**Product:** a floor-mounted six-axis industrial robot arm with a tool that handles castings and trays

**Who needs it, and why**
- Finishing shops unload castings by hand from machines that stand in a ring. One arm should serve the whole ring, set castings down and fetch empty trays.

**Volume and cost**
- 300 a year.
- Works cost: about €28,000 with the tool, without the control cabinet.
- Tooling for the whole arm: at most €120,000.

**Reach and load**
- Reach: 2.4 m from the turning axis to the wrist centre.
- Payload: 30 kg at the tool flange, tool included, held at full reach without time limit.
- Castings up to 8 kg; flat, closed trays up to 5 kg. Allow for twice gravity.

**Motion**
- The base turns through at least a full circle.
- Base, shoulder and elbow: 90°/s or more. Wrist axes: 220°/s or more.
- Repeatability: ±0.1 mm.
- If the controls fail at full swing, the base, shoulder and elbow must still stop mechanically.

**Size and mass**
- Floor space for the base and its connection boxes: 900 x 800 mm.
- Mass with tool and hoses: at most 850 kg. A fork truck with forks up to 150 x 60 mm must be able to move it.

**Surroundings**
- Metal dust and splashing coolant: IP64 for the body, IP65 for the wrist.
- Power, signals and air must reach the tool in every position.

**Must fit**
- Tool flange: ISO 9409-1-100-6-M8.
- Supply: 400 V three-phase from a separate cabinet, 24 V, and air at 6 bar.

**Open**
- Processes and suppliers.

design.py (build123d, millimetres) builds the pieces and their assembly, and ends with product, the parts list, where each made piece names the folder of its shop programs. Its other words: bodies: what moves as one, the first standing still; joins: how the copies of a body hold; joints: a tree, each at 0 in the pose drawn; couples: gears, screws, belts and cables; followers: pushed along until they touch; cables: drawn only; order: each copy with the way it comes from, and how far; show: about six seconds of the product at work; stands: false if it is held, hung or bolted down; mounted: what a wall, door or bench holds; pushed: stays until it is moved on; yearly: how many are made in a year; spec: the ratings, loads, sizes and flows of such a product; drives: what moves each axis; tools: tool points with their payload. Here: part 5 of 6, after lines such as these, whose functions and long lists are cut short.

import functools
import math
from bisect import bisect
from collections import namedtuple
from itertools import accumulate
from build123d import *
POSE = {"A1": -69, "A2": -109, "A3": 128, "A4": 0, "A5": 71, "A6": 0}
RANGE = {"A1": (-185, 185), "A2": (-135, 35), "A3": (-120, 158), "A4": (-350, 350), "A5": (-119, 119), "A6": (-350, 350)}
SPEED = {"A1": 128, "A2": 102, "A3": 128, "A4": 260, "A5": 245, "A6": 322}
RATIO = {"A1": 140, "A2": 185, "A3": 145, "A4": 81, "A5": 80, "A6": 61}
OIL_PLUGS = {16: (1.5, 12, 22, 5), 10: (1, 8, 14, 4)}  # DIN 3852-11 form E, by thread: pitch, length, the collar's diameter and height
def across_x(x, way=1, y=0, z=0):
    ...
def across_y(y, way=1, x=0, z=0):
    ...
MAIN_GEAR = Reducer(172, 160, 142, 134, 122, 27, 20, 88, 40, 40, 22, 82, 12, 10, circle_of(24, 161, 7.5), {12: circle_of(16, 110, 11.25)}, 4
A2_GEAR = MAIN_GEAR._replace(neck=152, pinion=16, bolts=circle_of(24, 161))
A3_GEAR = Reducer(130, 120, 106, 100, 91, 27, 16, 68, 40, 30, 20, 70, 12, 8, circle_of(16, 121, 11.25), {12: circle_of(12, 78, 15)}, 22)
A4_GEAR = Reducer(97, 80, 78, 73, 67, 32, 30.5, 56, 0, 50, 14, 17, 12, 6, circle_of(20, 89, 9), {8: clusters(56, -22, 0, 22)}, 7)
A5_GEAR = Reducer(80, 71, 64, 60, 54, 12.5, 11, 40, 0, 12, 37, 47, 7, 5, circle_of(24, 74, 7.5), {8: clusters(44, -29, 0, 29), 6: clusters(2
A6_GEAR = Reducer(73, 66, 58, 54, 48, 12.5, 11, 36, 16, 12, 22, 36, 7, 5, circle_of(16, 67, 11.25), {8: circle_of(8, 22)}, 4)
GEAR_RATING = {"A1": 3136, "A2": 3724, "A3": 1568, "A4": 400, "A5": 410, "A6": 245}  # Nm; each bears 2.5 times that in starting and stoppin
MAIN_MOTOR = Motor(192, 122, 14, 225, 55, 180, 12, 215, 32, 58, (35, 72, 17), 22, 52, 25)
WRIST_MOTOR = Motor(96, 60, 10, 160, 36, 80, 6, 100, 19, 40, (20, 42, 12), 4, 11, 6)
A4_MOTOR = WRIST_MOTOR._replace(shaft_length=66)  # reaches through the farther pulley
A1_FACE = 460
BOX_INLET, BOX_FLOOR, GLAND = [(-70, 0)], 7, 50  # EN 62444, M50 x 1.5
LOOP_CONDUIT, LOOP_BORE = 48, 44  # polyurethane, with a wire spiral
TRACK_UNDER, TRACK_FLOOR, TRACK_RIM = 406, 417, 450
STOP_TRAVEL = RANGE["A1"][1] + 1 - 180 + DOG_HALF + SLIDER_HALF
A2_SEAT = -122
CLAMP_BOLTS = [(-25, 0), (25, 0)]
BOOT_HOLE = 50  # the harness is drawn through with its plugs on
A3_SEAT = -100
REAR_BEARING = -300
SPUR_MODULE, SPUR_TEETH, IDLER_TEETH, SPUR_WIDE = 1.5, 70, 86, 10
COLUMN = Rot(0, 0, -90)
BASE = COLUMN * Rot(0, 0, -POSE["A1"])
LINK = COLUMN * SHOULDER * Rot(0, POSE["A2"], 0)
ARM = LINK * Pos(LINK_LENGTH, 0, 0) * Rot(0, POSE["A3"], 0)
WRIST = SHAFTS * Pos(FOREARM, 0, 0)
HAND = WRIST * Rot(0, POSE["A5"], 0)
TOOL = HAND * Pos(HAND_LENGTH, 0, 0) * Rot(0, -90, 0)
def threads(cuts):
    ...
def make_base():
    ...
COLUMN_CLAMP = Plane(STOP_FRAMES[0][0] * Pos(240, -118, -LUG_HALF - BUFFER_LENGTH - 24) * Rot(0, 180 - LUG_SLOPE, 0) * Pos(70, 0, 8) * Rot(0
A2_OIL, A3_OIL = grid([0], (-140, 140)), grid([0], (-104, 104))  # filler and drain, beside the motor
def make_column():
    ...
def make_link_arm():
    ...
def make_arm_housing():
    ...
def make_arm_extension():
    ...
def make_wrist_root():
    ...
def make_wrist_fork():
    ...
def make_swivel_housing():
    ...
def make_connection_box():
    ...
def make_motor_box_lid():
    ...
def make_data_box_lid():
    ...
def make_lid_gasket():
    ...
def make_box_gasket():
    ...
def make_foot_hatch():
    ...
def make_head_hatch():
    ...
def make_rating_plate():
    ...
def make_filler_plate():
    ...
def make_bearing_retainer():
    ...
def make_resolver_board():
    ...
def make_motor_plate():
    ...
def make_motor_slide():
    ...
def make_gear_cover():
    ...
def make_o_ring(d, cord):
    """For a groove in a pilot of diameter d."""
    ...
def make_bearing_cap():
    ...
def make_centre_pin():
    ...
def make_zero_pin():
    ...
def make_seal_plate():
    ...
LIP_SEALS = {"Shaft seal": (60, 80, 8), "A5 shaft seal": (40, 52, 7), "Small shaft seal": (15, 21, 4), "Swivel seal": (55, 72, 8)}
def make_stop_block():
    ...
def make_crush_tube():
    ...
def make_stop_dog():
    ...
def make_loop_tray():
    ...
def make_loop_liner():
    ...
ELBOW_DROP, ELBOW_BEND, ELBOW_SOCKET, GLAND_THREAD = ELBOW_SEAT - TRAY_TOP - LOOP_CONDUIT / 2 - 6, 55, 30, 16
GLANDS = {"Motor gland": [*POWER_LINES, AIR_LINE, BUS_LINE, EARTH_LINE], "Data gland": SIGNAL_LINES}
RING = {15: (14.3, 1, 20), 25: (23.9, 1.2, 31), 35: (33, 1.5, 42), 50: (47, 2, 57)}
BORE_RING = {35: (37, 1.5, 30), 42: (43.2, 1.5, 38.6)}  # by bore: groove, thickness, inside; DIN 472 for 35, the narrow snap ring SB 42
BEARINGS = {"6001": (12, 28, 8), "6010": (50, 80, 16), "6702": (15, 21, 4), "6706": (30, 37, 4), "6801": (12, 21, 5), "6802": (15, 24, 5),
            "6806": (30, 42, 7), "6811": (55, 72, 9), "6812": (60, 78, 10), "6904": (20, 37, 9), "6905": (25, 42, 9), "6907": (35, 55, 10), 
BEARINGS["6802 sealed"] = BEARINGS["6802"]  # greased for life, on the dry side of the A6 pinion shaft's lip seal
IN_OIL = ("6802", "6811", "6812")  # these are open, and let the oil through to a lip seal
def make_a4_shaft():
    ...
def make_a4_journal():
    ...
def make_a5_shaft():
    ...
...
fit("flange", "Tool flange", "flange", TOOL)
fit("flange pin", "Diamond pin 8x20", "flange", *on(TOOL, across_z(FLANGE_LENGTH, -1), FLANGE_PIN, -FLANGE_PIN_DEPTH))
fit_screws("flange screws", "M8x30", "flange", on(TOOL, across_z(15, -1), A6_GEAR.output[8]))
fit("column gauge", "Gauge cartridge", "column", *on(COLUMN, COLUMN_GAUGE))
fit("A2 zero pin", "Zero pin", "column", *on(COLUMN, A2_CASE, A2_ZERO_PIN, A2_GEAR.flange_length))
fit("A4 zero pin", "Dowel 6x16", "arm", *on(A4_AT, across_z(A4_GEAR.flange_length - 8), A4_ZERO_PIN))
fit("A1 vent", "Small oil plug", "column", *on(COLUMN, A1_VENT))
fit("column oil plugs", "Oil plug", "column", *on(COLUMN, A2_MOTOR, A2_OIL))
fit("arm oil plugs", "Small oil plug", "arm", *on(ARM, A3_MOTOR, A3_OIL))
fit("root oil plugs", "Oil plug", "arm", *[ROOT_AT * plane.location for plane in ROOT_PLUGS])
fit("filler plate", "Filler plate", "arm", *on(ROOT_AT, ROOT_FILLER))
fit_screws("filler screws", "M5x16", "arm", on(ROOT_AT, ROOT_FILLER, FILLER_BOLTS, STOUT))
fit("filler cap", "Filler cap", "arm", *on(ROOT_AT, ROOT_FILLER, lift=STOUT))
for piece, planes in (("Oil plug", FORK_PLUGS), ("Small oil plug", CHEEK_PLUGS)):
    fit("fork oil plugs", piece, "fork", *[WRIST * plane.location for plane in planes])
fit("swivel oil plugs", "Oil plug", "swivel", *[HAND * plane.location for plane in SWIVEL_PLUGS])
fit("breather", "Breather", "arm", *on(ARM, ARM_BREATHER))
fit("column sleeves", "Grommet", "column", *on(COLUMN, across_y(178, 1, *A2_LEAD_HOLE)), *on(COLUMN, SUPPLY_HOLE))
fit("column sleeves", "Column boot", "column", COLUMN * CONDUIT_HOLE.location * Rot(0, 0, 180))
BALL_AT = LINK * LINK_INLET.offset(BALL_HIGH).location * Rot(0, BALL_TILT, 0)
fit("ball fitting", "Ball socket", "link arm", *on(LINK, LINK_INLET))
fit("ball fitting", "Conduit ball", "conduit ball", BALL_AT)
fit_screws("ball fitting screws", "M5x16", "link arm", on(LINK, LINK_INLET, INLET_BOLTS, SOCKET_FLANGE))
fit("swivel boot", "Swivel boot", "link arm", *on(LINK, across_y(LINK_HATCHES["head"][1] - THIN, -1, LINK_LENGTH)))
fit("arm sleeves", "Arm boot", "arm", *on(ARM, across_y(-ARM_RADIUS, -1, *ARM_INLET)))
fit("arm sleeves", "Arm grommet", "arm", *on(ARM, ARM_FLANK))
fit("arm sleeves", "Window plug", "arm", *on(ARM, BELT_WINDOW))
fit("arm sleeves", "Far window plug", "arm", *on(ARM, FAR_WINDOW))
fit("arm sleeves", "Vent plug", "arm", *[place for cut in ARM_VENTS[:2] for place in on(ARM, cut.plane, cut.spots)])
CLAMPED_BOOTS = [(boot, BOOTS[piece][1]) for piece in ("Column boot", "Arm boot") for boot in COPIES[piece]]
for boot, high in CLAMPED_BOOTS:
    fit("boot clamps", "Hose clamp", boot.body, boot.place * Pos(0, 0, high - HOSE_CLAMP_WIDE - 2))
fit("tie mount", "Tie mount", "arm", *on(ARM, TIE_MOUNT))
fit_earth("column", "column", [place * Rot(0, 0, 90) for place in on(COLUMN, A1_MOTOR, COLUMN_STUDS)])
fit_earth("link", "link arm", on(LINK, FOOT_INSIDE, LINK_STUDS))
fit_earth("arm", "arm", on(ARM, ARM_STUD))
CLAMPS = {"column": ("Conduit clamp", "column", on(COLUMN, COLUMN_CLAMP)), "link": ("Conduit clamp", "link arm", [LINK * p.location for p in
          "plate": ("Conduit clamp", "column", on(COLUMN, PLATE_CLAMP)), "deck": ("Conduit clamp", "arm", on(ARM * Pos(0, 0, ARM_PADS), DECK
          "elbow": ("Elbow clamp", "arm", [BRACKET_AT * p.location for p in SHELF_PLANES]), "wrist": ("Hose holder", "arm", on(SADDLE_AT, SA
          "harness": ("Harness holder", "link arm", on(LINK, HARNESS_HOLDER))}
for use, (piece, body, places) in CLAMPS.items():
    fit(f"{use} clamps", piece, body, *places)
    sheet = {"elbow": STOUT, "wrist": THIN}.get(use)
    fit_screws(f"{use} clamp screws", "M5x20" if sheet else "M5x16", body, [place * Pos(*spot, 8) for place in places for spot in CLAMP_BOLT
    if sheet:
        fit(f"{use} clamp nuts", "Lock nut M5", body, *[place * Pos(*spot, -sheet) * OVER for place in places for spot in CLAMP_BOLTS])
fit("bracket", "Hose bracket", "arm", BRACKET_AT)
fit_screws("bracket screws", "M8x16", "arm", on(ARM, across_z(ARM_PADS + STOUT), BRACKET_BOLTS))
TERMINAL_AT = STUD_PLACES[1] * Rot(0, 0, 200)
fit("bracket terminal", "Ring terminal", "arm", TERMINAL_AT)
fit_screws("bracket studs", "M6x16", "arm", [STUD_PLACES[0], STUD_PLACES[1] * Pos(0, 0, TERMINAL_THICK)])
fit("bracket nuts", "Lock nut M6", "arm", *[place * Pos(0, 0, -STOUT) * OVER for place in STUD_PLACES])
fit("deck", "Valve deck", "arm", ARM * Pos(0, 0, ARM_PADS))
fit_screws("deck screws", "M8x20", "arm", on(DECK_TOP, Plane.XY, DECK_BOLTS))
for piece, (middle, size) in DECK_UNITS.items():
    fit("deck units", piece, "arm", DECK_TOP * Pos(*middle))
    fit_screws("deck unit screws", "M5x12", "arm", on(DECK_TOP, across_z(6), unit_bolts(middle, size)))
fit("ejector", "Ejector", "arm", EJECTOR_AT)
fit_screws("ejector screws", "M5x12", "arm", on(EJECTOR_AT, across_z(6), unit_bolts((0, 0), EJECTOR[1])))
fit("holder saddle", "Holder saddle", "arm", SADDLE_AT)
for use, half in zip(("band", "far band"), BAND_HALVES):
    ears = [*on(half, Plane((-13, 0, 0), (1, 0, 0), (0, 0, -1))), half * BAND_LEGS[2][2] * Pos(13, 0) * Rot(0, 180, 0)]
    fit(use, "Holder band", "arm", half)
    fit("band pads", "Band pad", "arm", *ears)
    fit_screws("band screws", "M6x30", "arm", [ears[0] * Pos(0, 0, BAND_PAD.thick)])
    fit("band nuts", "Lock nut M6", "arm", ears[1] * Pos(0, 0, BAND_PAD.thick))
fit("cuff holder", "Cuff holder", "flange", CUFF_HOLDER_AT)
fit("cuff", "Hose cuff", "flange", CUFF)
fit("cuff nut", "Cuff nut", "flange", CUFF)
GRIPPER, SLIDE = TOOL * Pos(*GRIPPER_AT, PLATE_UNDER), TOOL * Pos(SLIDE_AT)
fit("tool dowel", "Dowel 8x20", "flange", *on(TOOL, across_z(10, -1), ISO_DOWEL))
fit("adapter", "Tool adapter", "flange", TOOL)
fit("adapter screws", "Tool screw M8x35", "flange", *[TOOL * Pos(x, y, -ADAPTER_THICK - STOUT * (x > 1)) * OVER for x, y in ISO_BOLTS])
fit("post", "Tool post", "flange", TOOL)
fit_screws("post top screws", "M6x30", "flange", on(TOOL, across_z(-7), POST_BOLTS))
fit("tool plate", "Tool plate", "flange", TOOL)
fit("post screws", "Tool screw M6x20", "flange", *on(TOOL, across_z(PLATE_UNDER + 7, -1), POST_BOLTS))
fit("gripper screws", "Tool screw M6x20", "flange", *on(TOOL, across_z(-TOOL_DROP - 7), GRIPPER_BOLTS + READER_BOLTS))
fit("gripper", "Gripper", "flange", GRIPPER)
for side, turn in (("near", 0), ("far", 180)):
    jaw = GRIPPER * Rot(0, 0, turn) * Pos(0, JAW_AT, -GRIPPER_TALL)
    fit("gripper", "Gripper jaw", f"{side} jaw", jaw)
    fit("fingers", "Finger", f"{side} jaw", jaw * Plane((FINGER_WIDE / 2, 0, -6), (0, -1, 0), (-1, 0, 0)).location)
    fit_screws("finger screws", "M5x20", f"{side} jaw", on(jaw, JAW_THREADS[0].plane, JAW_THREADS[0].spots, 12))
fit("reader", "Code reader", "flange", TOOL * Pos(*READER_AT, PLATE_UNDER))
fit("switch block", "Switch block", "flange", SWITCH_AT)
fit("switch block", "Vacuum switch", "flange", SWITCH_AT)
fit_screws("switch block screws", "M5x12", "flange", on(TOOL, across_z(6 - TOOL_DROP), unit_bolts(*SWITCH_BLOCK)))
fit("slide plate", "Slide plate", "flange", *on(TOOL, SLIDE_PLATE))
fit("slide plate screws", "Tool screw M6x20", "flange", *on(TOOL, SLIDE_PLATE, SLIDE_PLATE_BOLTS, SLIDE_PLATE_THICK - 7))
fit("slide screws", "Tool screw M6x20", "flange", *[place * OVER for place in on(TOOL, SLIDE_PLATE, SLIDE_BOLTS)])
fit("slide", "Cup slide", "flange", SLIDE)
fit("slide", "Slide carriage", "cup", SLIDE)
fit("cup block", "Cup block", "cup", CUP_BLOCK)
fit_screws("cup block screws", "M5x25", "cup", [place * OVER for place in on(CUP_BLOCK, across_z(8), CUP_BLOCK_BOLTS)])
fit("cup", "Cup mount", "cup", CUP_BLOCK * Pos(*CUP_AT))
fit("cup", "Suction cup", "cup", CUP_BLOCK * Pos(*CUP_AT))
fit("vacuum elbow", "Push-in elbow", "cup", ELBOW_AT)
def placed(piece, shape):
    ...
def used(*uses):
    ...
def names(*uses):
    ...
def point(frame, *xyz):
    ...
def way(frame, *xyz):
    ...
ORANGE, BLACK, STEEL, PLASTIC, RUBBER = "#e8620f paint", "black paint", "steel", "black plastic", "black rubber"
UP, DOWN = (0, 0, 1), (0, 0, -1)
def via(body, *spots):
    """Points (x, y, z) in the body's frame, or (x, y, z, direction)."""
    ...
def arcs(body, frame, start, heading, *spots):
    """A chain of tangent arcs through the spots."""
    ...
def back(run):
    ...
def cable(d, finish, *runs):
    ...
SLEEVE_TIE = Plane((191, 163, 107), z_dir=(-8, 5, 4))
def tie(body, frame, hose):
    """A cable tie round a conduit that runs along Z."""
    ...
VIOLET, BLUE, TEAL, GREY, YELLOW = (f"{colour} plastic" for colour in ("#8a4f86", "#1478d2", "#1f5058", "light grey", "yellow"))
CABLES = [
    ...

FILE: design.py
    cable(5, YELLOW, via("arm", (20, 0, 272, UP), (60, 40, 360), (130, 56, 396), (201, 118, 378), (258, 152, 320)),  # bonds the bracket to the deck
          back(arcs("arm", TERMINAL_AT, TERMINAL_MOUTH, (1, 0, 0), (40, 32, 7)))),
    tie("link arm", BALL_AT * Pos(0, 0, BALL / 2), CONDUIT + 6),
    tie("arm", ARM * SLEEVE_TIE.location, CONDUIT), tie("column", COLUMN * COLUMN_CLAMP.location * across_x(18, z=CLAMP_HIGH).location, SUPPLY_HOSE),
]

# ======== Pieces

# The aluminium links are A356-T6, solution treated and aged at the foundry before they are machined
IRON, CAST_ALLOY, ALLOY, NITRILE = "ductile iron", "aluminium A356", "aluminium 6061-T6", "rubber NBR"
MILD, C45, TEMPERED, GEAR_STEEL, STAINLESS = "mild steel S235", "steel C45", "alloy steel 42CrMo4", "case-hardening steel 16MnCr5", "stainless steel 304"
GRIPPER_NAME, SLIDE_NAME = "parallel gripper with pneumatic cylinder and closing spring, size 125, short stroke 6 per jaw, 2000 N at 6 bar, with jaw position sensor 24 V", "pneumatic slide cylinder, bore 20, stroke 80"
CUP_NAME, SWITCH_NAME = "bellows suction cup 90 with mount", "vacuum switch on a port block, 24 V"
BALL_NAME = f"split ball fitting with flange, for conduit {CONDUIT}"
WRIST_MOTOR_NAME = "AC servo motor 400 V 1.2 kW, 4 Nm at standstill, with 24 V 6 Nm brake, resolver and thermistor"
PAINTED_OVER = ("M4x12", "M5x25", "M5x35", "M5x50", "M6x12", "M6x20", "M6x120", "M8x30", "M8x35", "M10x40")
SCREW_CLASS = {"M8x30": " 10.9", "M8x35": " 10.9"}  # 36 Nm on the A3 case and the tool flange, 24 Nm under heads that bear on aluminium; unnamed classes are 8.8


def made(name, material, finish, **more):
    return {name: {"folder": name.lower().replace(" ", "_"), "material": material, "finish": finish, **more}}


def bought(name, finish, grams=None, threads=None, **more):
    return {key: value for key, value in {"bought": name, "finish": finish, "grams": grams, "threads": threads, **more}.items() if value}


def thread(male, d, pitch, z0, z1):
    return [{"male": male, "d": d, "pitch": pitch, "from": (0, 0, z0), "to": (0, 0, z1)}]


def reducer_pieces(name, gear, axis, sold_as):
    """The catalogue's mass, in thousandths for each copy."""
    sold_as += f", {RATIO[axis]}:1, rated {GEAR_RATING[axis]} Nm, with input gear and seals"
    seals = {copy: bought(sold_as, RUBBER, material=NITRILE) for part in ("seal", "O-ring", "output O-ring") if (copy := f"{name} reducer {part}") in COPIES}
    parts = {"reducer case": (ORANGE, 290), "reducer bearing": (STEEL, 35), "reducer discs": (STEEL, 150),
             "reducer carrier": (STEEL, 398, threads(carrier_cuts(gear))), "reducer crank": (STEEL, 30)}
    return {f"{name} input gear": bought(sold_as, STEEL, material=GEAR_STEEL), **seals,
            **{f"{name} {part}": bought(sold_as, finish, share * gear.kg, *more) for part, (finish, share, *more) in parts.items()}}


def motor_pieces(name, m, sold_as):
    power, signal = ([{"male": True, "d": d, "pitch": 1, "from": tuple(PLUG_SEAT.origin), "to": tuple(PLUG_SEAT.offset(10).origin)}] for d in (POWER_PLUG, SIGNAL_PLUG))
    parts = {"housing": (BLACK, 245), "cover": (BLACK, 25), "receptacle": (BLACK, 60 / m.kg, power), "signal receptacle": (BLACK, 54 / m.kg, signal), "stator": ("copper", 350),
             "rotor": (STEEL, 210, threads(rotor_cuts(m))), "bearing": (STEEL, 12), "brake": ("blackened steel", 120), "resolver": (STEEL, 16)}
    ring = {"Main motor O-ring": bought(sold_as, RUBBER, material=NITRILE)} if m is MAIN_MOTOR else {}
    return ring | {f"{name} motor {part}": bought(sold_as, finish, share * m.kg, *more) for part, (finish, share, *more) in parts.items()}


PIECES = {
    **made("Base", IRON, BLACK),
    **made("Column", IRON, ORANGE),
    **made("Link arm", CAST_ALLOY, ORANGE),
    **made("Arm housing", CAST_ALLOY, ORANGE),
    **made("Arm extension", CAST_ALLOY, ORANGE),
    **made("Wrist root", CAST_ALLOY, ORANGE),
    **made("Wrist fork", CAST_ALLOY, ORANGE),
    **made("Swivel housing", CAST_ALLOY, ORANGE),
    **made("Connection box", CAST_ALLOY, BLACK),
    **made("Motor box lid", MILD, BLACK),
    **made("Data box lid", MILD, BLACK),
    **made("Foot hatch", MILD, ORANGE),
    **made("Head hatch", MILD, ORANGE),
    **made("Resolver board", "FR4", "green plastic"),
    **made("Lid gasket", "rubber EPDM", RUBBER),
    **made("Box gasket", "rubber EPDM", RUBBER),
    **made("Motor plate", MILD, ORANGE),
    **made("Motor slide", MILD, ORANGE),
    **made("Seal plate", ALLOY, "aluminium"),

    **made("Motor lantern", ALLOY, ORANGE),
    **made("Gear cover", ALLOY, ORANGE),
    **made("Bearing cap", ALLOY, ORANGE),
    **made("Centre pin", C45, ORANGE),
    **made("Zero pin", C45, ORANGE),
    **made("Stop block", C45, "blackened steel"),
    **made("Crush tube", "aluminium 6063-T6", "aluminium"),
    **made("Stop dog", TEMPERED, "blackened steel"),
    **made("Loop tray", "acetal (POM)", PLASTIC),
    **made("Loop liner", STAINLESS, STAINLESS, flexible=True),
    **made("Rating plate", STAINLESS, STAINLESS),
    **made("Filler plate", STAINLESS, STAINLESS),
    **made("Bearing retainer", STAINLESS, STAINLESS),
    **made("A4 shaft", TEMPERED, STEEL),
    **made("A4 journal", TEMPERED, STEEL),
    **made("A5 shaft", TEMPERED, STEEL),
    **made("A6 shaft", TEMPERED, STEEL),
    **made("Outer steady", C45, STEEL),
    **made("Inner steady", C45, STEEL),
    **made("A4 shaft pulley", C45, "blackened steel"),
    **made("A5 shaft pulley", C45, "blackened steel"),
    **made("Pinion cartridge", C45, STEEL),
    **made("A5 pinion sleeve", TEMPERED, STEEL),
    **made("A6 pinion shaft", TEMPERED, STEEL),
    **made("Trunnion", C45, STEEL),
    **made("Gear sleeve", TEMPERED, STEEL),
    **made("Cross shaft", TEMPERED, STEEL),
    **made("Idler pin", TEMPERED, STEEL),
    **made("Pinion spacer", C45, STEEL),
    **made("A5 spur gear", GEAR_STEEL, STEEL),
    **made("A6 spur gear", GEAR_STEEL, STEEL),
    **made("Idler gear", GEAR_STEEL, STEEL),
    **made("Tool flange", TEMPERED, "blackened steel"),
    **made("Fork pocket", MILD, BLACK),
    **made("Pocket strut", MILD, BLACK),
    **made("Pocket plate", MILD, BLACK),
    **made("Hose bracket", STAINLESS, STAINLESS),
    **made("Valve deck", "aluminium 5052-H32", "aluminium"),
    **made("Holder band", STAINLESS, STAINLESS),
    **made("Band pad", STAINLESS, STAINLESS),
    **made("Holder saddle", STAINLESS, STAINLESS),
    **made("Cuff holder", STAINLESS, STAINLESS),
    **made("Tool adapter", ALLOY, "aluminium"),
    **made("Tool post", "aluminium 6063-T6", "aluminium"),
    **made("Tool plate", ALLOY, "aluminium"),
    **made("Slide plate", ALLOY, "aluminium"),
    **made("Cup block", ALLOY, BLACK),
    **made("Finger", C45, "nickel"),
    **reducer_pieces("Main", MAIN_GEAR, "A1", "two-stage cycloidal reducer, size 320, tilting moment 7050 Nm"),
    **reducer_pieces("A2", A2_GEAR, "A2", "two-stage cycloidal reducer, size 380, tilting moment 7050 Nm"),
    **reducer_pieces("A3", A3_GEAR, "A3", "two-stage cycloidal reducer, size 160, tilting moment 3920 Nm"),
    **reducer_pieces("A4", A4_GEAR, "A4", "hollow cycloidal reducer, size 40, tilting moment 1660 Nm"),
    **reducer_pieces("A5", A5_GEAR, "A5", "cycloidal reducer, size 42, tilting moment 1660 Nm"),
    **reducer_pieces("A6", A6_GEAR, "A6", "cycloidal reducer, size 25, tilting moment 780 Nm"),
    **motor_pieces("Main", MAIN_MOTOR, "AC servo motor 400 V 4 kW, 22 Nm at standstill, with 24 V 45 Nm brake, resolver, thermistor and oil seals"),
    **motor_pieces("Wrist", WRIST_MOTOR, WRIST_MOTOR_NAME),
    **motor_pieces("A4", A4_MOTOR, WRIST_MOTOR_NAME + ", long shaft 19 x 66 for 450 N of belt pull"),
    "Motor plug": bought("keyed M23 power plug, 6 poles, 30 A, with cable clamp 8 to 14", "nickel", 110, thread(False, POWER_PLUG, 1, 0, 11)),
    "Signal plug": bought("keyed M17 signal plug, 12 poles, with cable clamp 5 to 8", "nickel", 60, thread(False, SIGNAL_PLUG, 1, 0, 11)),
    "A4 motor pulley": bought("pulley HTD 28-8M-20 with one flange, bore 19, hub 36", STEEL, 785, threads(pulley_thread(PULLEY_HUB["A4"]))),
    "A4 belt": bought("toothed belt HTD 592-8M-20", RUBBER, 65, material="rubber CR"),
    "A5 motor pulley": bought("pulley HTD 28-8M-20 with one flange, bore 19, hub 12", STEEL, 570, threads(pulley_thread(PULLEY_HUB["A5"]))),
    "A5 belt": bought("toothed belt HTD 432-8M-20", RUBBER, 48, material="rubber CR"),
    "A5 bevel pinion": bought("hardened and ground mitre gear m2.5 z32, bore 35", STEEL, 370),
    "A5 bevel wheel": bought("hardened and ground mitre gear m2.5 z32, bore 12", STEEL, 430),
    "A6 bevel pinion": bought("hardened and ground mitre gear m2 z25, bore 15", STEEL, 115),
    "A6 bevel wheel": bought("hardened and ground mitre gear m2 z25, bore 25", STEEL, 90),
    "A6 coupling": bought("metal bellows coupling 18 Nm, keyed clamp hubs 19 and 15", "aluminium", 170),
    **{f"{ring} ring {n}": bought(f"BEARING {n}" if n in ("6001", "6801") else "ball bearing {}{} C3, {} x {} x {}".format(n.split()[0], "-2RS" * (n not in IN_OIL), *size),
                                  STEEL, material="bearing steel 100Cr6")
       for n, size in BEARINGS.items() for ring in ("Inner", "Outer")},
    **{name: bought(f"parallel key DIN 6885 {name[4:]}", STEEL, material=C45) for name in COPIES if name.startswith("Key ")},
    **{f"Retaining ring {d}": bought(f"circlip DIN 471 {d}", "blackened steel", material="spring steel", flexible=True) for d in RING},
    **{f"Bore ring {d}": bought(f"{kind} {d}", "blackened steel", material="spring steel", flexible=True) for d, kind in zip(BORE_RING, ("circlip DIN 472", "circlip, narrow snap ring SB"))},
    **{name: bought(f"ORING {name[7:]}", RUBBER, material=NITRILE) for name in COPIES if name.startswith("O-ring ")},
    **{name: bought("shaft seal DIN 3760 A {} x {} x {}".format(*size), RUBBER, material="rubber FKM") for name, size in LIP_SEALS.items()},
    "Small shim": bought("shim washer 12 x 15 x 1", STEEL, material="spring steel"),
    "Shim": bought("shim washer 25 x 30 x 1", STEEL, 2),
    "Diamond pin 8x20": bought("hardened locating pin 8 x 20, shank s6, diamond head f7", STEEL),
    "Dowel 12x28": bought("hardened locating pin 12 x 28, shank s6, diamond head f7", STEEL),
    "Dowel 5x12": bought("ISO2338 5x12", STEEL),
    "Dowel 6x16": bought("ISO2338 6x16", STEEL),
    "Dowel 8x20": bought("ISO2338 8x20", STEEL),
    "Stop buffer": bought("stop buffer 44 x 30 with M10 stud", RUBBER, 80, thread(True, 10, 1.5, 0, -13)),
    "Small buffer": bought("polyurethane stop buffer 30 x 20 with M8 stud", RUBBER, 30, thread(True, 8, 1.25, 0, -10)),
    **{name: bought(f"magnetic collar plug M{d} x {pitch:g} with captive FKM seal, DIN 3852-11 form E", ORANGE, grams, thread(True, d, pitch, 0, -length))
       for name, grams, (d, (pitch, length, *_)) in zip(("Oil plug", "Small oil plug"), (30, 9), OIL_PLUGS.items())},
    "Drain fitting": bought("capped oil coupling M16 x 1.5 with hose tail", "nickel", 70, thread(True, 16, 1.5, 0, -16)),
    "Earth lug": bought("ring terminal M5, angled, 4 mm2", "copper", 2),
    "Ring terminal": bought("insulated ring terminal M6, 6 mm2", YELLOW, 2),
    "Set screw M6x12": bought("ISO4026 M6x12", "blackened steel"),
    "Set screw M8x10": bought("ISO4026 M8x10", "blackened steel"),
    "Washer screw M12x50": bought("socket screw M12 x 50, 10.9, with captive hardened washer 24 x 2.5, ISO 10644", "zinc steel", 66, thread(True, 12, 1.75, 0, -47.5)),
    "Washer screw M6x16": bought("socket screw M6 x 16, 8.8, with captive washer ISO 10644", "zinc steel", 7, thread(True, 6, 1, 0, -14.4)),
    "Gauge cartridge": bought("mastering cartridge with sprung pin and cap", ORANGE, 35, thread(True, 8, 1.25, 0, -9)),
    "Breather": bought("breather plug M8", ORANGE, 24, thread(True, 8, 1.25, 0, -9)),
    "Filler cap": bought("oil filler plug M10 x 1 with collar and sealing coat", "nickel", 45, thread(True, 10, 1, 0, -18)),
    **{name: bought(f"rubber {name.split()[-1].lower()} for a {size[0]} hole", RUBBER, material="rubber EPDM") for name, size in SLEEVES.items()},
    "Arm grommet": bought("rubber edge grommet for an oval hole", RUBBER, material="rubber EPDM"),
    **{name: bought(f"slit rubber {name.lower()} with cable grip for conduit {CONDUIT} and a {BOOT_HOLE} hole", RUBBER, material="rubber EPDM") for name in BOOTS},
    "Hose clamp": bought(f"worm-drive hose clip DIN 3017, {BOOT_NECK} x {HOSE_CLAMP_WIDE}", STAINLESS, 20),
    "Loop clamp": bought(f"block clamp DIN 3015-1 for conduit {LOOP_CONDUIT}", PLASTIC, 75),
    "Loop elbow": bought(f"hinged elbow fitting M{GLAND} x 1.5 for conduit {LOOP_CONDUIT}, with cable grip", PLASTIC, 150, thread(True, GLAND, 1.5, 0, GLAND_THREAD)),
    **{name: bought(f"cable gland M{GLAND} x 1.5, IP66, with slit insert for {len(lines)} lines", "nickel", 260, thread(True, GLAND, 1.5, 0, -GLAND_THREAD)) for name, lines in GLANDS.items()},
    "Gland nut": bought(f"lock nut M{GLAND} x 1.5", "nickel", 28, thread(False, GLAND, 1.5, 0, 5)),
    "Motor socket": bought("heavy-duty connector Han 24 B with modular inserts and gasket, 500 V 40 A", "grey paint", 420),
    "Data socket": bought("M23 flange receptacle, 17 poles, with gasket", "nickel", 60),
    "Bulkhead fitting": bought("bulkhead fitting M16", "nickel", 35, thread(True, 16, 1.5, 0, -14)),
    "Bulkhead nut": bought("lock nut M16 x 1.5", "nickel", 9, thread(False, 16, 1.5, 0, 5)),
    "Lock nut M5": bought("ISO7040 M5", STEEL),
    "Lock nut M6": bought("ISO7040 M6", STEEL),
    "Lock nut M8": bought("ISO7040 M8", STEEL),
    "Conduit clamp": bought("hinged conduit clamp 50", PLASTIC, 120),
    "Elbow clamp": bought("hinged conduit clamp 45 with ball sleeve", PLASTIC, 240),
    "Hose holder": bought("hinged conduit guide 45 on a post", PLASTIC, 150),
    "Harness holder": bought(f"hinged conduit clamp {LINK_CONDUIT} on a post", PLASTIC, 110),
    "Ball socket": bought(BALL_NAME, PLASTIC, 55),
    "Conduit ball": bought(BALL_NAME, PLASTIC, 50),
    "Tie mount": bought("stand-off cable tie mount with M6 stud", PLASTIC, 6, thread(True, 6, 1, 0, -10)),
    "Hose cuff": bought("conduit end fitting 45, M50", PLASTIC, 55, thread(True, 50, 1.5, 0, -10)),
    "Cuff nut": bought("plastic lock nut M50", PLASTIC, 6, thread(False, 50, 1.5, 0, -9)),
    "Regulator": bought("pressure regulator G3/8, 10 bar", PLASTIC, 300),
    "Valve terminal": bought("valve terminal, nine 5/2 valves, 24 V 12 W", "dark grey plastic", 2600),
    "Bus module": bought("field bus coupler IP67, 24 V 3 W", PLASTIC, 280),
    "Input module": bought("input module IP67, 24 V 2 W", "light grey plastic", 450),
    "Ejector": bought("multi-stage vacuum ejector with silencer, 6 bar", "grey plastic", 380),
    "Gripper": bought(GRIPPER_NAME, "#57503f paint", 2300, threads(GRIPPER_THREADS)),
    "Gripper jaw": bought(GRIPPER_NAME, STEEL, 230, threads(JAW_THREADS)),
    "Cup slide": bought(SLIDE_NAME, "aluminium", 480, threads(SLIDE_THREADS)),
    "Slide carriage": bought(SLIDE_NAME, "aluminium", 340, threads(CARRIAGE_THREADS)),
    "Cup mount": bought(CUP_NAME, "yellow plastic", 90, thread(True, 12, 1.75, 0, 11)),
    "Suction cup": bought(CUP_NAME, "dark grey rubber", 50, material="rubber NBR"),
    "Push-in elbow": bought("swivel push-in elbow M10, tube 12", PLASTIC, 25, thread(True, 10, 1.5, 0, -10)),
    "Switch block": bought(SWITCH_NAME, "aluminium", 210),
    "Vacuum switch": bought(SWITCH_NAME, PLASTIC, 40),
    "Code reader": bought("code reader IP67, 24 V 3 W", "grey paint", 320, threads(READER_THREADS)),
    **{name: bought(f"ISO4762 {name[6:]}" + SCREW_CLASS.get(name[6:], ""), ORANGE if name[6:] in PAINTED_OVER else "zinc steel") for name in COPIES if name.startswith("Screw ")},
    "Cheek screw M6x30": bought("ISO4762 M6x30", ORANGE),
    "Tool screw M6x20": bought("ISO4762 M6x20", "zinc steel"),
    "Tool screw M8x35": bought("ISO4762 M8x35", "zinc steel"),
    "Button screw M8x25": bought("ISO7380 M8x25", "zinc steel"),
    "Bolt M16x35": bought("ISO4017 M16x35", "zinc steel"),
    "Washer M16": bought("ISO7089 M16", "zinc steel"),
}

# ======== Joins

PRESSED = [
    ("A4 shaft bearing", "journal", "arm housing"), ("A5 shaft bearing", "A5 shaft", "journal"), ("cap bearing", "cross shaft", "cap"),
    ("support bearing", "pivot trunnion", "swivel"), ("pin bearing", "pivot shaft", "centre pin"),
    ("rear input bearing", "A4 input gear-1", "seal plate"), ("front input bearing", "A4 input gear-1", "A4 reducer carrier-1"), ("spindle bearing", "A6 input gear-1", "swivel"),
    *[(f"{use} bearing", shaft, use) for use, (*_, shaft, _, _) in STEADIES.items()],
    *[row for end in ("front", "rear") for row in ((f"{end} sleeve bearing", "A5 pinion sleeve", "cartridge"), (f"{end} pinion bearing", "A6 pinion shaft", "A5 pinion sleeve"))],
    *[(f"{at} {end} bearing", f"{at} sleeve", f"{at} trunnion") for at in ("cross", "pivot") for end in ("inner", "outer")],
    *[(f"{at} cover bearing", f"{at} shaft", "cover") for at in ("cross", "pivot")],
    *[(f"{axis} idler bearing", "idler pin", f"{axis} idler") for axis in ("A5", "A6")],
]

JOINS = [
    *[[ring, *(names(host) or [host]), "press"] for use, *hosts in PRESSED for ring, host in zip(names(use), hosts)],
    *[[f"A5 spur gear-{k}", f"Cross shaft-{k}", "press"] for k in (1, 2)],
    *[[ring, *names(tube), "press"] for use, (*_, tube, _) in STEADIES.items() for ring in names(f"{use} rings")],
    [*names("A4 shaft", "journal"), "press"],
    *[[*names(f"{axis} shaft pulley", host), "press"] for axis, host in (("A4", "journal"), ("A5", "A5 shaft"))],  # a light fit; the keys drive
    *[[*names(f"{axis} rear key", host), "press"] for axis, host in (("A4", "journal"), ("A5", "A5 shaft"), ("A6", "A6 shaft"))],
    *[[*names(f"{axis} front key", f"{axis} shaft"), "press"] for axis in ("A4", "A5", "A6")],
    ["A6 coupling-1", "Wrist motor rotor-2", "clamp"], ["A6 coupling-1", "A6 shaft-1", "clamp"],
    ["Idler pin-1", "Wrist fork-1", "press"], ["Centre pin-1", "Wrist fork-1", "press"],
    *[[copy, host, "press"] for use, host in (
        ("A1 dowel", "Column-1"), ("A2 dowel", "Link arm-1"), ("A3 dowel", "Link arm-1"), ("flange pin", "Tool flange-1"),
        ("tool dowel", "Tool flange-1"), ("plate dowels", "Arm housing-1"), ("cover dowels", "Wrist fork-1"), ("A2 zero pin", "A2 reducer case-1"), ("A4 zero pin", "A4 reducer case-1"),
        ("shaft seal", "Seal plate-1"), ("A5 shaft seal", "A4 input gear-1"), ("A6 shaft seal", "A5 pinion sleeve-1"),
        ("swivel seal", "Swivel housing-1"), ("cross sleeve seal", "Gear sleeve-1"), ("pivot sleeve seal", "Gear sleeve-2"),
        ("column sleeves", "Column-1"), ("swivel boot", "Head hatch-1"), ("arm sleeves", "Arm housing-1")) for copy in names(use)],
    *[[clamp, boot.name, "clamp"] for clamp, (boot, _) in zip(names("boot clamps"), CLAMPED_BOOTS)],
    ["Rating plate-1", "Column-1", "glue"], *[["Crush tube-1", copy, "glue"] for copy in names("stop blocks")],
    *[[f"Pocket strut-{k}", f"{piece}-{k}", "weld"] for k in (1, 2) for piece in ("Pocket plate", "Fork pocket")],  # MAG fillets
    ["Holder saddle-1", "Holder band-1", "weld"],  # TIG
]

# ======== Joints and drives


def hinge(name, carrier, frame, axis=(0, 0, 1), moves=None):
    travel = {"range": [end - POSE[name] for end in RANGE[name]]} if name in RANGE else {}
    return {"name": name, "type": "hinge", "on": carrier, "moves": moves or name, "at": point(frame, 0, 0, 0), "axis": way(frame, *axis), **travel}


def slide(name, frame, axis, travel):
    return {"name": name, "type": "slide", "on": "flange", "moves": name, "at": point(frame, 0, 0, 0), "axis": way(frame, *axis), "range": travel}


# The controller limits each axis. Stops back up A1, A2, A3 and A5, one to two degrees further on.
JOINTS = [
    hinge("A1", "base", COLUMN * Pos(0, 0, A1_FACE - 20), moves="column"),
    hinge("A2", "column", LINK * Pos(0, A2_SEAT - 40, 0), (0, 1, 0), "link arm"),
    hinge("A3", "link arm", ARM * Pos(0, A3_SEAT - 40, 0), (0, 1, 0), "arm"),
    hinge("A4", "arm", A4_AT, moves="fork"),
    hinge("A5", "fork", WRIST, (0, 1, 0), "swivel"),
    hinge("A6", "swivel", TOOL * Pos(0, 0, FLANGE_LENGTH + 10), (0, 0, -1), "flange"),
    {**hinge("A1 stop", "base", BASE * Pos(0, 0, TRACK_FLOOR + 10)), "range": [-STOP_TRAVEL, STOP_TRAVEL]},
    {**hinge("conduit ball", "link arm", BALL_AT), "type": "ball", "slack": True},
    *[hinge(f"{axis} rotor", body, MOTORS[axis]) for axis, body in (("A1", "column"), ("A2", "column"), ("A3", "arm"))],
    *[hinge(f"{axis} rotor", "arm", MOTORS[axis] * OVER) for axis in ("A4", "A5")],
    hinge("A4 shaft", "arm", ALONG * Pos(0, 0, REAR_BEARING)),
    *[hinge(f"{axis} {part}", "fork", frame) for axis in ("A5", "A6")
      for part, frame in (("shaft", PINIONS * Pos(0, 0, 60) * OVER), ("cross", CROSS * Pos(0, 0, 60)), ("idler", IDLERS * Pos(0, 0, 108)), ("pivot", PIVOT * Pos(0, 0, 60)))],
    hinge("A6 input", "swivel", SPINDLE * Pos(0, 0, 56)),
    slide("near jaw", GRIPPER, (0, 1, 0), [0, JAW_STROKE]), slide("far jaw", GRIPPER, (0, -1, 0), [0, JAW_STROKE]), slide("cup", SLIDE, (0, 0, -1), [0, SLIDE_STROKE]),
]


def geared(follows, drive, ratio, *between, **more):
    return {"follows": follows, "drive": drive, "ratio": ratio, "between": list(between), **more}


# The wrist is a differential: the A5 and A6 motors also turn once with each turn of A4, and the A6 train turns with A5 as well.
COUPLES = [
    geared("A1 rotor", "A1", RATIO["A1"], "Main input gear-1", "Main reducer crank-1", unit=True),
    geared("A2 rotor", "A2", RATIO["A2"], "A2 input gear-1", "A2 reducer crank-1", unit=True),
    geared("A3 rotor", "A3", -RATIO["A3"], "A3 input gear-1", "A3 reducer crank-1", unit=True),
    geared("A4 shaft", "A4", RATIO["A4"], "A4 input gear-1", "A4 reducer crank-1", unit=True),
    geared("A5 pivot", "A5", RATIO["A5"], "A5 input gear-1", "A5 reducer case-1", unit=True),  # here the carrier stands still and the case turns
    geared("A6 input", "A6", RATIO["A6"], "A6 input gear-1", "A6 reducer crank-1", unit=True),
    geared("A6 pivot", "A6 input", -1, "A6 bevel wheel-2", "A6 bevel pinion-2"),
    *[couple for axis in ("A5", "A6") for couple in (
        geared(f"{axis} idler", f"{axis} pivot", -SPUR_TEETH / IDLER_TEETH, *names(f"{axis} idler"), f"{axis} spur gear-2"),
        geared(f"{axis} cross", f"{axis} idler", -IDLER_TEETH / SPUR_TEETH, f"{axis} spur gear-1", *names(f"{axis} idler")))],
    geared("A5 shaft", "A5 cross", -1, "A5 bevel pinion-1", "A5 bevel wheel-1"),
    geared("A6 shaft", "A6 cross", 1, "A6 bevel pinion-1", "A6 bevel wheel-1"),
    *[{"follows": f"{axis} rotor", "drive": f"{axis} shaft", "between": names(f"{axis} motor pulley", f"{axis} shaft pulley"), "belt": f"{axis} belt-1"} for axis in ("A4", "A5")],
]

# Rated and peak torque at the joint: motor x ratio x 0.8, or what the reducer bears if that is less. Rated is what an axis holds at rest; moves draw on the peak.
# At full reach A2 holds 3040 Nm and needs 2900 more to reach its speed in half a second; A3 holds 1070 Nm. A6 turns with A5 as well as with A4
DRIVES = [
    *[{"joint": axis, "by": [f"{motor} motor stator-{k}", f"{motor} motor rotor-{k}"], "rated": min(round(0.8 * m.rated * RATIO[axis]), GEAR_RATING[axis]),
       "peak": min(round(0.8 * m.peak * RATIO[axis]), round(2.5 * GEAR_RATING[axis])), "speed": SPEED[axis], "brake": True, **more}
      for axis, motor, k, m, more in (
          ("A1", "Main", 1, MAIN_MOTOR, {}), ("A2", "Main", 2, MAIN_MOTOR, {}), ("A3", "Main", 3, MAIN_MOTOR, {}),
          ("A4", "A4", 1, A4_MOTOR, {}), ("A5", "Wrist", 1, WRIST_MOTOR, {"with": "A4"}), ("A6", "Wrist", 2, WRIST_MOTOR, {"with": "A4"}))],
    *[{"joint": f"{side} jaw", "by": ["Gripper-1", f"Gripper jaw-{k}"], "rated": 1000, "peak": 1000, "speed": 60} for side, k in (("near", 1), ("far", 2))],
    {"joint": "cup", "by": ["Cup slide-1", "Slide carriage-1"], "rated": 120, "peak": 180, "speed": 400},
]

# ======== Order of assembly. Screws that have no lock nut go in with thread locker.


def put(*uses, by=60, frame=None, along=(0, 0, 1)):
    """Comes in along its own Z, from below if by is negative."""
    frame = frame or used(*uses)[0].place
    return {"put": names(*uses), "from": way(frame, *(math.copysign(1, by) * v for v in along)), "travel": abs(by)}


def singly(use, by=60):
    return [{"put": [copy.name], "from": way(copy.place, 0, 0, 1), "travel": by} for copy in used(use)]


def first(use):
    return {"put": names(use)}


def led(use, frame, *moves):
    return {"put": names(use), "path": [way(frame, *move) for move in moves]}


def outward(use, spots, by):
    """Each copy comes in from its own side, then along its Z."""
    return [{"put": [copy.name], "path": [way(copy.place, 0, 0, by), way(copy.place, *spot, 0)]} for copy, spot in zip(used(use), spots)]


def group(name, frame, by, *steps):
    return [{"group": name, "steps": list(steps)}, {"put": [f"@{name}"], "from": way(frame, 0, 0, math.copysign(1, by)), "travel": abs(by)}]


def sealed(use, ring, frame, by, *steps):
    """A piece that gets its O-ring on the bench."""
    return group(use, frame, by, first(use), {"put": names(ring), "from": way(frame, 0, 0, -math.copysign(1, by)), "travel": 50}, *steps)


def main_motor_steps(axis):
    return [*group(f"{axis} drive", MOTORS[axis], 520 if axis == "A1" else 320, first(f"{axis} motor"), put(f"{axis} input", by=-60), put(f"{axis} input screw", by=125)),
            put(f"{axis} motor screws", by=300)]


def steady_steps(use, by):
    return sealed(use, f"{use} rings", used(use)[0].place, by, put(f"{use} bearing", by=-20))


def gear_axis_steps(at, frame):
    return [
        *group(f"{at} shaft", frame, 180, first(f"{at} shaft"), put(f"{at} inner shaft key", by=20)),
        *sealed(f"{at} trunnion", f"{at} trunnion ring", frame, 120, put(f"{at} inner bearing", by=-20), put(f"{at} outer bearing", by=20), put(f"{at} sleeve", by=80),
               put(f"{at} shim", by=30), put(f"{at} sleeve keys", by=40), put(f"{at} wheel", by=-25), put(f"{at} inner ring", by=-10)),
        put(f"{at} trunnion screws"), put(f"{at} sleeve seal", by=30), put(f"{at} outer shaft key", by=20)]


SWIVEL_STEPS = [
    first("swivel"), put("spindle bearing"), put("spindle bearing ring"), put("A6 reducer", by=100), put("A6 case screws"),
    led("spindle spacer", HAND, (-33, 0, 0), (0, 110, 0)), put("spindle key", by=90), led("spindle pinion", HAND, (-21, 0, 0), (0, 120, 0)), led("spindle ring", HAND, (-8, 0, 0), (0, 110, 0)),
    put("support bearing"), put("swivel seal", by=-30), put("A5 reducer"), put("A5 case screws"),
    *group("flange", TOOL, -30, first("flange"), put("flange pin", by=-20)), put("flange screws"), put("tool dowel", by=20), *singly("swivel oil plugs", 20)]
# Pinion shaft and sleeve each get their rear bearing at the bench. The front one follows once they are in, with their rear end on the press bed.
SLEEVE_STEPS = [
    first("A5 pinion sleeve"), put("rear sleeve bearing", by=-80), put("A6 shaft seal", by=-85),
    *group("pinion shaft", PINIONS, 130, first("A6 pinion shaft"), put("rear pinion bearing", by=-60)), put("front pinion bearing", by=-30)]
CARTRIDGE_STEPS = [
    first("cartridge"), *group("pinion sleeve", PINIONS, 100, *SLEEVE_STEPS), put("front sleeve bearing", by=-60),
    *[step for axis in ("A5", "A6") for step in (put(f"{axis} pinion key", by=50), put(f"{axis} pinion", by=-45), put(f"{axis} pinion ring", by=-25))]]
# Bearings and spur gears are pressed on the two cross shafts while both ends of these lie open, one of them for the anvil.
# Cap, centre pin and cover then slide over the outer rings.
FORK_STEPS = [
    first("fork"), put("A5 buffers", by=30), put("cover dowels", by=20),
    led("A5 wheel", WRIST, (0, -39, 0), (-150, 0, 0)), *gear_axis_steps("cross", CROSS), put("cap bearing"), *group("cartridge", PINIONS, 90, *CARTRIDGE_STEPS),
    *group("swivel", SPINDLE, 180, *SWIVEL_STEPS), *gear_axis_steps("pivot", PIVOT),
    put("A5 input", by=-100), put("input shim", by=80), put("pin bearing", by=80),
    put("A6 spurs"), put("cross outer ring", "pivot outer ring"),
    *group("idlers", IDLERS, 50, first("idler pin"),
           *[step for axis, by in (("A6", -30), ("A5", 30)) for step in group(f"{axis} idler", IDLERS, by, first(f"{axis} idler"), put(f"{axis} idler bearing", by=20))]),
    put("A5 spurs"), put("spur shims"), put("cross cover bearing", by=30), put("pivot cover bearing", by=30),
    *sealed("cap", "cap ring", CROSS, -60), put("cap screws"), *sealed("centre pin", "pin ring", PIVOT, -70), put("A5 output screws"),
    put("cover", by=40, frame=PIVOT), put("cover screws"), *singly("fork oil plugs", 20)]
ARM_STEPS = [
    first("arm housing"), put("A3 reducer", by=110), put("A3 case screws", by=90), put("A3 buffer 0", by=20), put("A3 buffer 1", by=20), *main_motor_steps("A3"),
    *outward("arm oil plugs", A3_OIL, 125), *singly("arm sleeves"), put("breather"), put("tie mount"), put("arm earth lugs"), put("arm earth screws"), put("plate dowels", by=20)]
# Bearings and pulleys are pressed on at the bench, each with its own tube's front end on the press bed, so that no ball carries the force.
# The A5 tube goes into the A4 tube from the front: its steady passes no seat and no groove.
TUBE_STEPS = [
    first("A4 shaft"), put("journal", by=-50), put("A4 shaft bearing", by=-60), put("A4 rear ring", by=-50), put("retainer"),
    put("A4 rear key", "A4 front key", by=30), put("A4 shaft pulley", by=-50), put("A4 belt", by=-40),
    *group("A5 shaft", ALONG, 1200, first("A5 shaft"), *steady_steps("A5 steady", 640), put("A5 front key", by=30)),
    put("A5 shaft bearing", by=-90), put("A5 rear ring", by=-80), put("A5 rear key", by=30), put("A5 shaft pulley", by=-80)]
# With the wrist on and the motors still off, tubes and shaft are pushed in from behind, each turned by hand until its key's round nose finds the slot
DRIVE_STEPS = [
    *group("tubes", ALONG, -1260, *TUBE_STEPS), put("retainer screws", by=90), put("A5 belt", by=-40),
    *group("A6 shaft", ALONG, -1260, first("A6 shaft"), *steady_steps("A6 steady", 620), *steady_steps("A6 rear steady", 60), put("A6 rear key", "A6 front key", by=20)),
    put("motor plate"), put("motor plate screws"), put("motor slides"), put("motor slide screws"),
    *[step for axis in ("A4", "A5") for step in (
        *group(f"{axis} drive", MOTORS[axis], 90, first(f"{axis} motor"), put(f"{axis} motor pulley", by=70), put(f"{axis} set screw")), put(f"{axis} motor screws", by=230))],
    put("lantern"), *group("A6 drive", MOTORS["A6"], 250, first("A6 motor"), put("coupling")), put("A6 motor screws", by=290), put("lantern plug")]
TOOL_STEPS = [
    first("post"), put("adapter"), put("post top screws"), put("tool plate", by=-30), put("post screws"), put("slide plate"), put("slide plate screws"),
    put("slide", along=(1, 0, 0)), put("slide screws"), put("gripper", by=-120), put("reader", by=-40), put("gripper screws"), put("switch block"), put("switch block screws"),
    put("fingers", by=-20, frame=TOOL), put("finger screws", by=80), put("cup block", by=-30), put("cup block screws"), put("cup", by=-30), put("vacuum elbow", by=15)]
ORDER = [
    first("base"), put("drain elbow", by=330), put("drain"), put("bonding screw"), put("loop clamp", by=450), put("loop clamp screws", by=450),
    {**put("tray", by=130), "turn": {"at": (0, 0, 0), "axis": UP, "angle": 175}}, put("tray screws", by=130), put("liner", by=440, frame=BASE), *singly("liner screws"), *singly("liner nuts", 20),
    *group("slider", BASE, 50, first("crush tube"), *[{"put": [copy.name], "from": way(copy.place, 0, 1, 0), "travel": 20} for copy in used("stop blocks")]),
    put("A1 reducer", by=130), put("A1 case screws", by=110),
    *group("column", COLUMN, 130, first("column"), put("A1 dowel", by=-30), put("stop dog", by=-20), put("dog screws"), put("loop elbow", by=-40), led("elbow nut", COLUMN, (0, 0, 50), (70, 0, 0), (0, 0, 500))),
    put("A1 output screws", by=560), put("A1 vent", by=560), put("column earth lugs", by=560), put("column earth screws", by=560), put("rating plate", by=10), put("nose screw", by=20),
    put("A2 reducer", by=120), put("A2 case screws", by=110), put("A2 zero pin", by=80), *main_motor_steps("A1"), *main_motor_steps("A2"),
    put("A2 buffer 0", by=30), put("A2 buffer 1", by=30), *outward("column oil plugs", A2_OIL, 135), put("column gauge", by=20), *singly("column sleeves", 40),
    *group("link arm", LINK * across_y(0, -1).location, 80, first("link arm"), put("A2 dowel", "A3 dowel", by=-30)), put("A2 output screws", by=260), put("lug screw"),
    *[put(use, by=220) for use in ("link earth lugs", "link earth screws", "harness clamps", "harness clamp screws")], put("ball fitting", by=20), put("ball fitting screws"),
    *group("arm", ARM * across_y(0).location, 120, *ARM_STEPS), put("A3 output screws", by=210), put("hatches"), put("hatch screws"), put("swivel boot"), *singly("boot clamps", 20),
    put("extension", by=560), *singly("extension screws"),
    *group("wrist", ALONG, 160, first("root"), *group("holder", ALONG, 60, first("band"), put("holder saddle", along=(1, 0, 0))), put("far band", frame=ALONG),
           *singly("band pads", 10), *singly("band screws", 32), *singly("band nuts", 15), *singly("root oil plugs", 20), put("filler plate"), put("filler screws"), put("filler cap"),
           put("A4 reducer"), put("A4 case screws"), put("A4 zero pin"), put("rear input bearing", by=-90), put("front input bearing"), put("A5 shaft seal"),
           *group("fork", ALONG, 80, *FORK_STEPS), put("A4 output screws", by=150),
           *sealed("seal plate", "seal plate ring", ALONG, -40, put("shaft seal", by=-20))),
    *singly("wrist screws", 130), *DRIVE_STEPS,
    put("box gaskets"), *[step for box, gland, nut in zip(used("boxes"), names("glands"), names("gland nuts")) for step in group(
        box.name, box.place, 60, {"put": [box.name]}, *[{"put": [name], "from": way(box.place, 0, 0, sense), "travel": 90} for name, sense in ((gland, -1), (nut, 1))])],
    put("box screws", by=110), put("box earth lugs", by=90), put("box earth screws", by=90),
    put("board", by=80), put("board screws", by=80), put("gaskets"),
    *group("motor lid", MOTOR_BOX, 40, first("motor lid"), put("bulkheads"), put("bulkhead nuts", by=-30)), put("data lid"), put("lid screws"), put("sockets"), put("socket screws"),
    *[led(f"{axis} plugs", used(f"{axis} plugs")[0].place, (0, 0, 14), (0, 60, 0)) if axis in ("A4", "A5", "A6") else put(f"{axis} plugs", by=14) for axis in RANGE],
    *[step for side in ("near", "far") for plate in used(f"{side} pocket plate") for step in (
        *group(f"{side} pocket", plate.place, 40, first(plate.use), put(f"{side} pocket strut", frame=plate.place), put(f"{side} pocket", frame=plate.place)),
        *[{"put": names(f"{side} pocket {use}"), "path": [way(plate.place, 0, 0, 50), (0, 0, 250)]} for use in ("washers", "bolts")])],
    *group("valve deck", ARM, 60, first("deck"), put("ejector"), put("ejector screws")), put("deck screws"), put("deck units"), put("deck unit screws", by=200),
    put("bracket"), put("bracket screws", by=25), put("bracket terminal", by=25), put("bracket studs", by=25), put("bracket nuts", by=15),
    *[step for use in CLAMPS if use != "harness" for step in (put(f"{use} clamps", by=15), *singly(f"{use} clamp screws", 25))], put("elbow clamp nuts", by=15),
    *outward("wrist clamp nuts", CLAMP_BOLTS, 10),
    *group("tool", TOOL, -30, *TOOL_STEPS), *group("cuff", TOOL, -15, first("cuff holder"), put("cuff"), put("cuff nut", by=-20)), *singly("adapter screws"),
]

SHOW = [
    {"move": {"A2": 42, "A3": -26, "A5": -16, "near jaw": JAW_STROKE, "far jaw": JAW_STROKE}, "seconds": 1.2},
    {"move": {"near jaw": 0, "far jaw": 0}, "seconds": 0.3},
    {"move": {"A1": 45, "A2": 10, "A3": -40, "A4": 50, "A5": -20, "A6": -45}, "seconds": 1.2},
    {"move": {"A1": 95, "A2": 50, "A3": -40, "A4": 0, "A5": -10, "A6": 60}, "seconds": 1.2},
    {"move": {"near jaw": JAW_STROKE, "far jaw": JAW_STROKE, "cup": SLIDE_STROKE}, "seconds": 0.5},
    {"move": {"A1": 0, "A2": 0, "A3": 0, "A5": 0, "A6": 0, "cup": 0, "near jaw": 0, "far jaw": 0}, "seconds": 1.6},
]

BODIES = {}

for copies in COPIES.values():
    for copy in copies:
        BODIES.setdefault(copy.body, []).append(copy.name)

if __name__ == "__main__":
    assembly = Compound(children=[
        *placed("Base", make_base()),  # Base
        *placed("Column", make_column()),  # Column
        *placed("Link arm", make_link_arm()),  # Link arm
        *placed("Arm housing", make_arm_housing()),  # Arm housing
        *placed("Arm extension", make_arm_extension()),  # Arm extension
        *placed("Wrist root", make_wrist_root()),  # Wrist root
        *placed("Wrist fork", make_wrist_fork()),  # Wrist fork
        *placed("Swivel housing", make_swivel_housing()),  # Swivel housing
        *placed("Connection box", make_connection_box()),  # Connection box
        *placed("Motor box lid", make_motor_box_lid()),  # Motor box lid
        *placed("Data box lid", make_data_box_lid()),  # Data box lid
        *placed("Foot hatch", make_foot_hatch()),  # Foot hatch
        *placed("Head hatch", make_head_hatch()),  # Head hatch
        *placed("Resolver board", make_resolver_board()),  # Resolver board
        *placed("Lid gasket", make_lid_gasket()),  # Lid gasket
        *placed("Box gasket", make_box_gasket()),  # Box gasket
        *placed("Motor plate", make_motor_plate()),  # Motor plate
        *placed("Motor slide", make_motor_slide()),  # Motor slide
        *placed("Seal plate", make_seal_plate()),  # Seal plate
        *placed("Motor lantern", make_motor_lantern()),  # Motor lantern
        *placed("Gear cover", make_gear_cover()),  # Gear cover
        *placed("Bearing cap", make_bearing_cap()),  # Bearing cap
        *placed("Centre pin", make_centre_pin()),  # Centre pin
        *placed("Zero pin", make_zero_pin()),  # Zero pin
        *placed("Stop block", make_stop_block()),  # Stop block
        *placed("Crush tube", make_crush_tube()),  # Crush tube
        *placed("Stop dog", make_stop_dog()),  # Stop dog
        *placed("Loop tray", make_loop_tray()),  # Loop tray
        *placed("Loop liner", make_loop_liner()),  # Loop liner
        *placed("Rating plate", make_rating_plate()),  # Rating plate
        *placed("Filler plate", make_filler_plate()),  # Filler plate
        *placed("Bearing retainer", make_bearing_retainer()),  # Bearing retainer
        *placed("A4 shaft", make_a4_shaft()),  # A4 shaft
        *placed("A4 journal", make_a4_journal()),  # A4 journal
        *placed("A5 shaft", make_a5_shaft()),  # A5 shaft
        *placed("A6 shaft", make_a6_shaft()),  # A6 shaft
        *placed("Outer steady", make_outer_steady()),  # Outer steady
        *placed("Inner steady", make_inner_steady()),  # Inner steady
        *placed("A4 shaft pulley", make_shaft_pulley("A4")),  # A4 shaft pulley
        *placed("A5 shaft pulley", make_shaft_pulley("A5")),  # A5 shaft pulley
        *placed("Pinion cartridge", make_pinion_cartridge()),  # Pinion cartridge
        *placed("A5 pinion sleeve", make_a5_pinion_sleeve()),  # A5 pinion sleeve
        *placed("A6 pinion shaft", make_a6_pinion_shaft()),  # A6 pinion shaft
        *placed("Trunnion", make_trunnion()),  # Trunnion
        *placed("Gear sleeve", make_gear_sleeve()),  # Gear sleeve
        *placed("Cross shaft", make_cross_shaft()),  # Cross shaft
        *placed("Idler pin", make_idler_pin()),  # Idler pin
        *placed("Pinion spacer", make_pinion_spacer()),  # Pinion spacer
        *placed("A5 spur gear", make_a5_spur_gear()),  # A5 spur gear
        *placed("A6 spur gear", make_a6_spur_gear()),  # A6 spur gear
        *placed("Idler gear", make_idler_gear()),  # Idler gear
        *placed("Tool flange", make_tool_flange()),  # Tool flange
        *placed("Fork pocket", make_fork_pocket()),  # Fork pocket
        *placed("Pocket strut", make_pocket_strut()),  # Pocket strut
        *placed("Pocket plate", make_pocket_plate()),  # Pocket plate
        *placed("Hose bracket", make_hose_bracket()),  # Hose bracket
        *placed("Valve deck", make_valve_deck()),  # Valve deck
        *placed("Holder band", make_holder_band()),  # Holder band
        *placed("Band pad", make_band_pad()),  # Band pad
        *placed("Holder saddle", make_holder_saddle()),  # Holder saddle
        *placed("Cuff holder", make_cuff_holder()),  # Cuff holder
        *placed("Tool adapter", make_tool_adapter()),  # Tool adapter
        *placed("Tool post", make_tool_post()),  # Tool post
        *placed("Tool plate", make_tool_plate()),  # Tool plate
        *placed("Slide plate", make_slide_plate()),  # Slide plate
        *placed("Cup block", make_cup_block()),  # Cup block
        *placed("Finger", make_finger()),  # Finger
        *placed("Main reducer case", make_reducer_case(MAIN_GEAR)),  # Main reducer case
        *placed("Main reducer bearing", make_reducer_bearing(MAIN_GEAR)),  # Main reducer bearing
        *placed("Main reducer seal", make_reducer_seal(MAIN_GEAR)),  # Main reducer seal
        *placed("Main reducer carrier", make_reducer_carrier(MAIN_GEAR)),  # Main reducer carrier
        *placed("Main reducer discs", make_reducer_disc(MAIN_GEAR)),  # Main reducer discs
        *placed("Main reducer crank", make_reducer_crank(MAIN_GEAR)),  # Main reducer crank
        *placed("Main reducer O-ring", make_o_ring(*case_ring(MAIN_GEAR)[:2])),  # Main reducer O-ring
        *placed("Main reducer output O-ring", make_o_ring(*output_ring(MAIN_GEAR)[:2])),  # Main reducer output O-ring
        *placed("Main input gear", make_input_gear(MAIN_GEAR)),  # Main input gear
        *placed("A2 reducer case", make_reducer_case(A2_GEAR, "A2")),  # A2 reducer case
        *placed("A2 reducer bearing", make_reducer_bearing(A2_GEAR)),  # A2 reducer bearing
        *placed("A2 reducer seal", make_reducer_seal(A2_GEAR)),  # A2 reducer seal
        *placed("A2 reducer carrier", make_reducer_carrier(A2_GEAR)),  # A2 reducer carrier
        *placed("A2 reducer discs", make_reducer_disc(A2_GEAR)),  # A2 reducer discs
        *placed("A2 reducer crank", make_reducer_crank(A2_GEAR)),  # A2 reducer crank
        *placed("A2 reducer O-ring", make_o_ring(*case_ring(A2_GEAR)[:2])),  # A2 reducer O-ring
        *placed("A2 reducer output O-ring", make_o_ring(*output_ring(A2_GEAR)[:2])),  # A2 reducer output O-ring
        *placed("A2 input gear", make_input_gear(A2_GEAR)),  # A2 input gear
        *placed("A3 reducer case", make_reducer_case(A3_GEAR, "A3")),  # A3 reducer case
        *placed("A3 reducer bearing", make_reducer_bearing(A3_GEAR)),  # A3 reducer bearing
        *placed("A3 reducer seal", make_reducer_seal(A3_GEAR)),  # A3 reducer seal
        *placed("A3 reducer carrier", make_reducer_carrier(A3_GEAR)),  # A3 reducer carrier
        *placed("A3 reducer discs", make_reducer_disc(A3_GEAR)),  # A3 reducer discs
        *placed("A3 reducer crank", make_reducer_crank(A3_GEAR)),  # A3 reducer crank
        *placed("A3 reducer O-ring", make_o_ring(*case_ring(A3_GEAR)[:2])),  # A3 reducer O-ring
        *placed("A3 reducer output O-ring", make_o_ring(*output_ring(A3_GEAR)[:2])),  # A3 reducer output O-ring
        *placed("A3 input gear", make_input_gear(A3_GEAR)),  # A3 input gear
        *placed("A4 reducer case", make_reducer_case(A4_GEAR, "A4")),  # A4 reducer case
        *placed("A4 reducer bearing", make_reducer_bearing(A4_GEAR)),  # A4 reducer bearing
        *placed("A4 reducer seal", make_reducer_seal(A4_GEAR)),  # A4 reducer seal
        *placed("A4 reducer carrier", make_reducer_carrier(A4_GEAR)),  # A4 reducer carrier
        *placed("A4 reducer discs", make_reducer_disc(A4_GEAR)),  # A4 reducer discs
        *placed("A4 reducer crank", make_reducer_crank(A4_GEAR)),  # A4 reducer crank
        *placed("A4 reducer O-ring", make_o_ring(*case_ring(A4_GEAR)[:2])),  # A4 reducer O-ring
        *placed("A4 reducer output O-ring", make_o_ring(*output_ring(A4_GEAR)[:2])),  # A4 reducer output O-ring
        *placed("A4 input gear", make_a4_input_gear()),  # A4 input gear
        *placed("A5 reducer case", make_reducer_case(A5_GEAR)),  # A5 reducer case
        *placed("A5 reducer bearing", make_reducer_bearing(A5_GEAR)),  # A5 reducer bearing
        *placed("A5 reducer seal", make_reducer_seal(A5_GEAR)),  # A5 reducer seal
        *placed("A5 reducer carrier", make_reducer_carrier(A5_GEAR)),  # A5 reducer carrier
        *placed("A5 reducer discs", make_reducer_disc(A5_GEAR)),  # A5 reducer discs
        *placed("A5 reducer crank", make_reducer_crank(A5_GEAR)),  # A5 reducer crank
        *placed("A5 reducer O-ring", make_o_ring(*case_ring(A5_GEAR)[:2])),  # A5 reducer O-ring
        *placed("A5 input gear", make_a5_input_gear()),  # A5 input gear
        *placed("A6 reducer case", make_reducer_case(A6_GEAR, "A6")),  # A6 reducer case
        *placed("A6 reducer bearing", make_reducer_bearing(A6_GEAR)),  # A6 reducer bearing
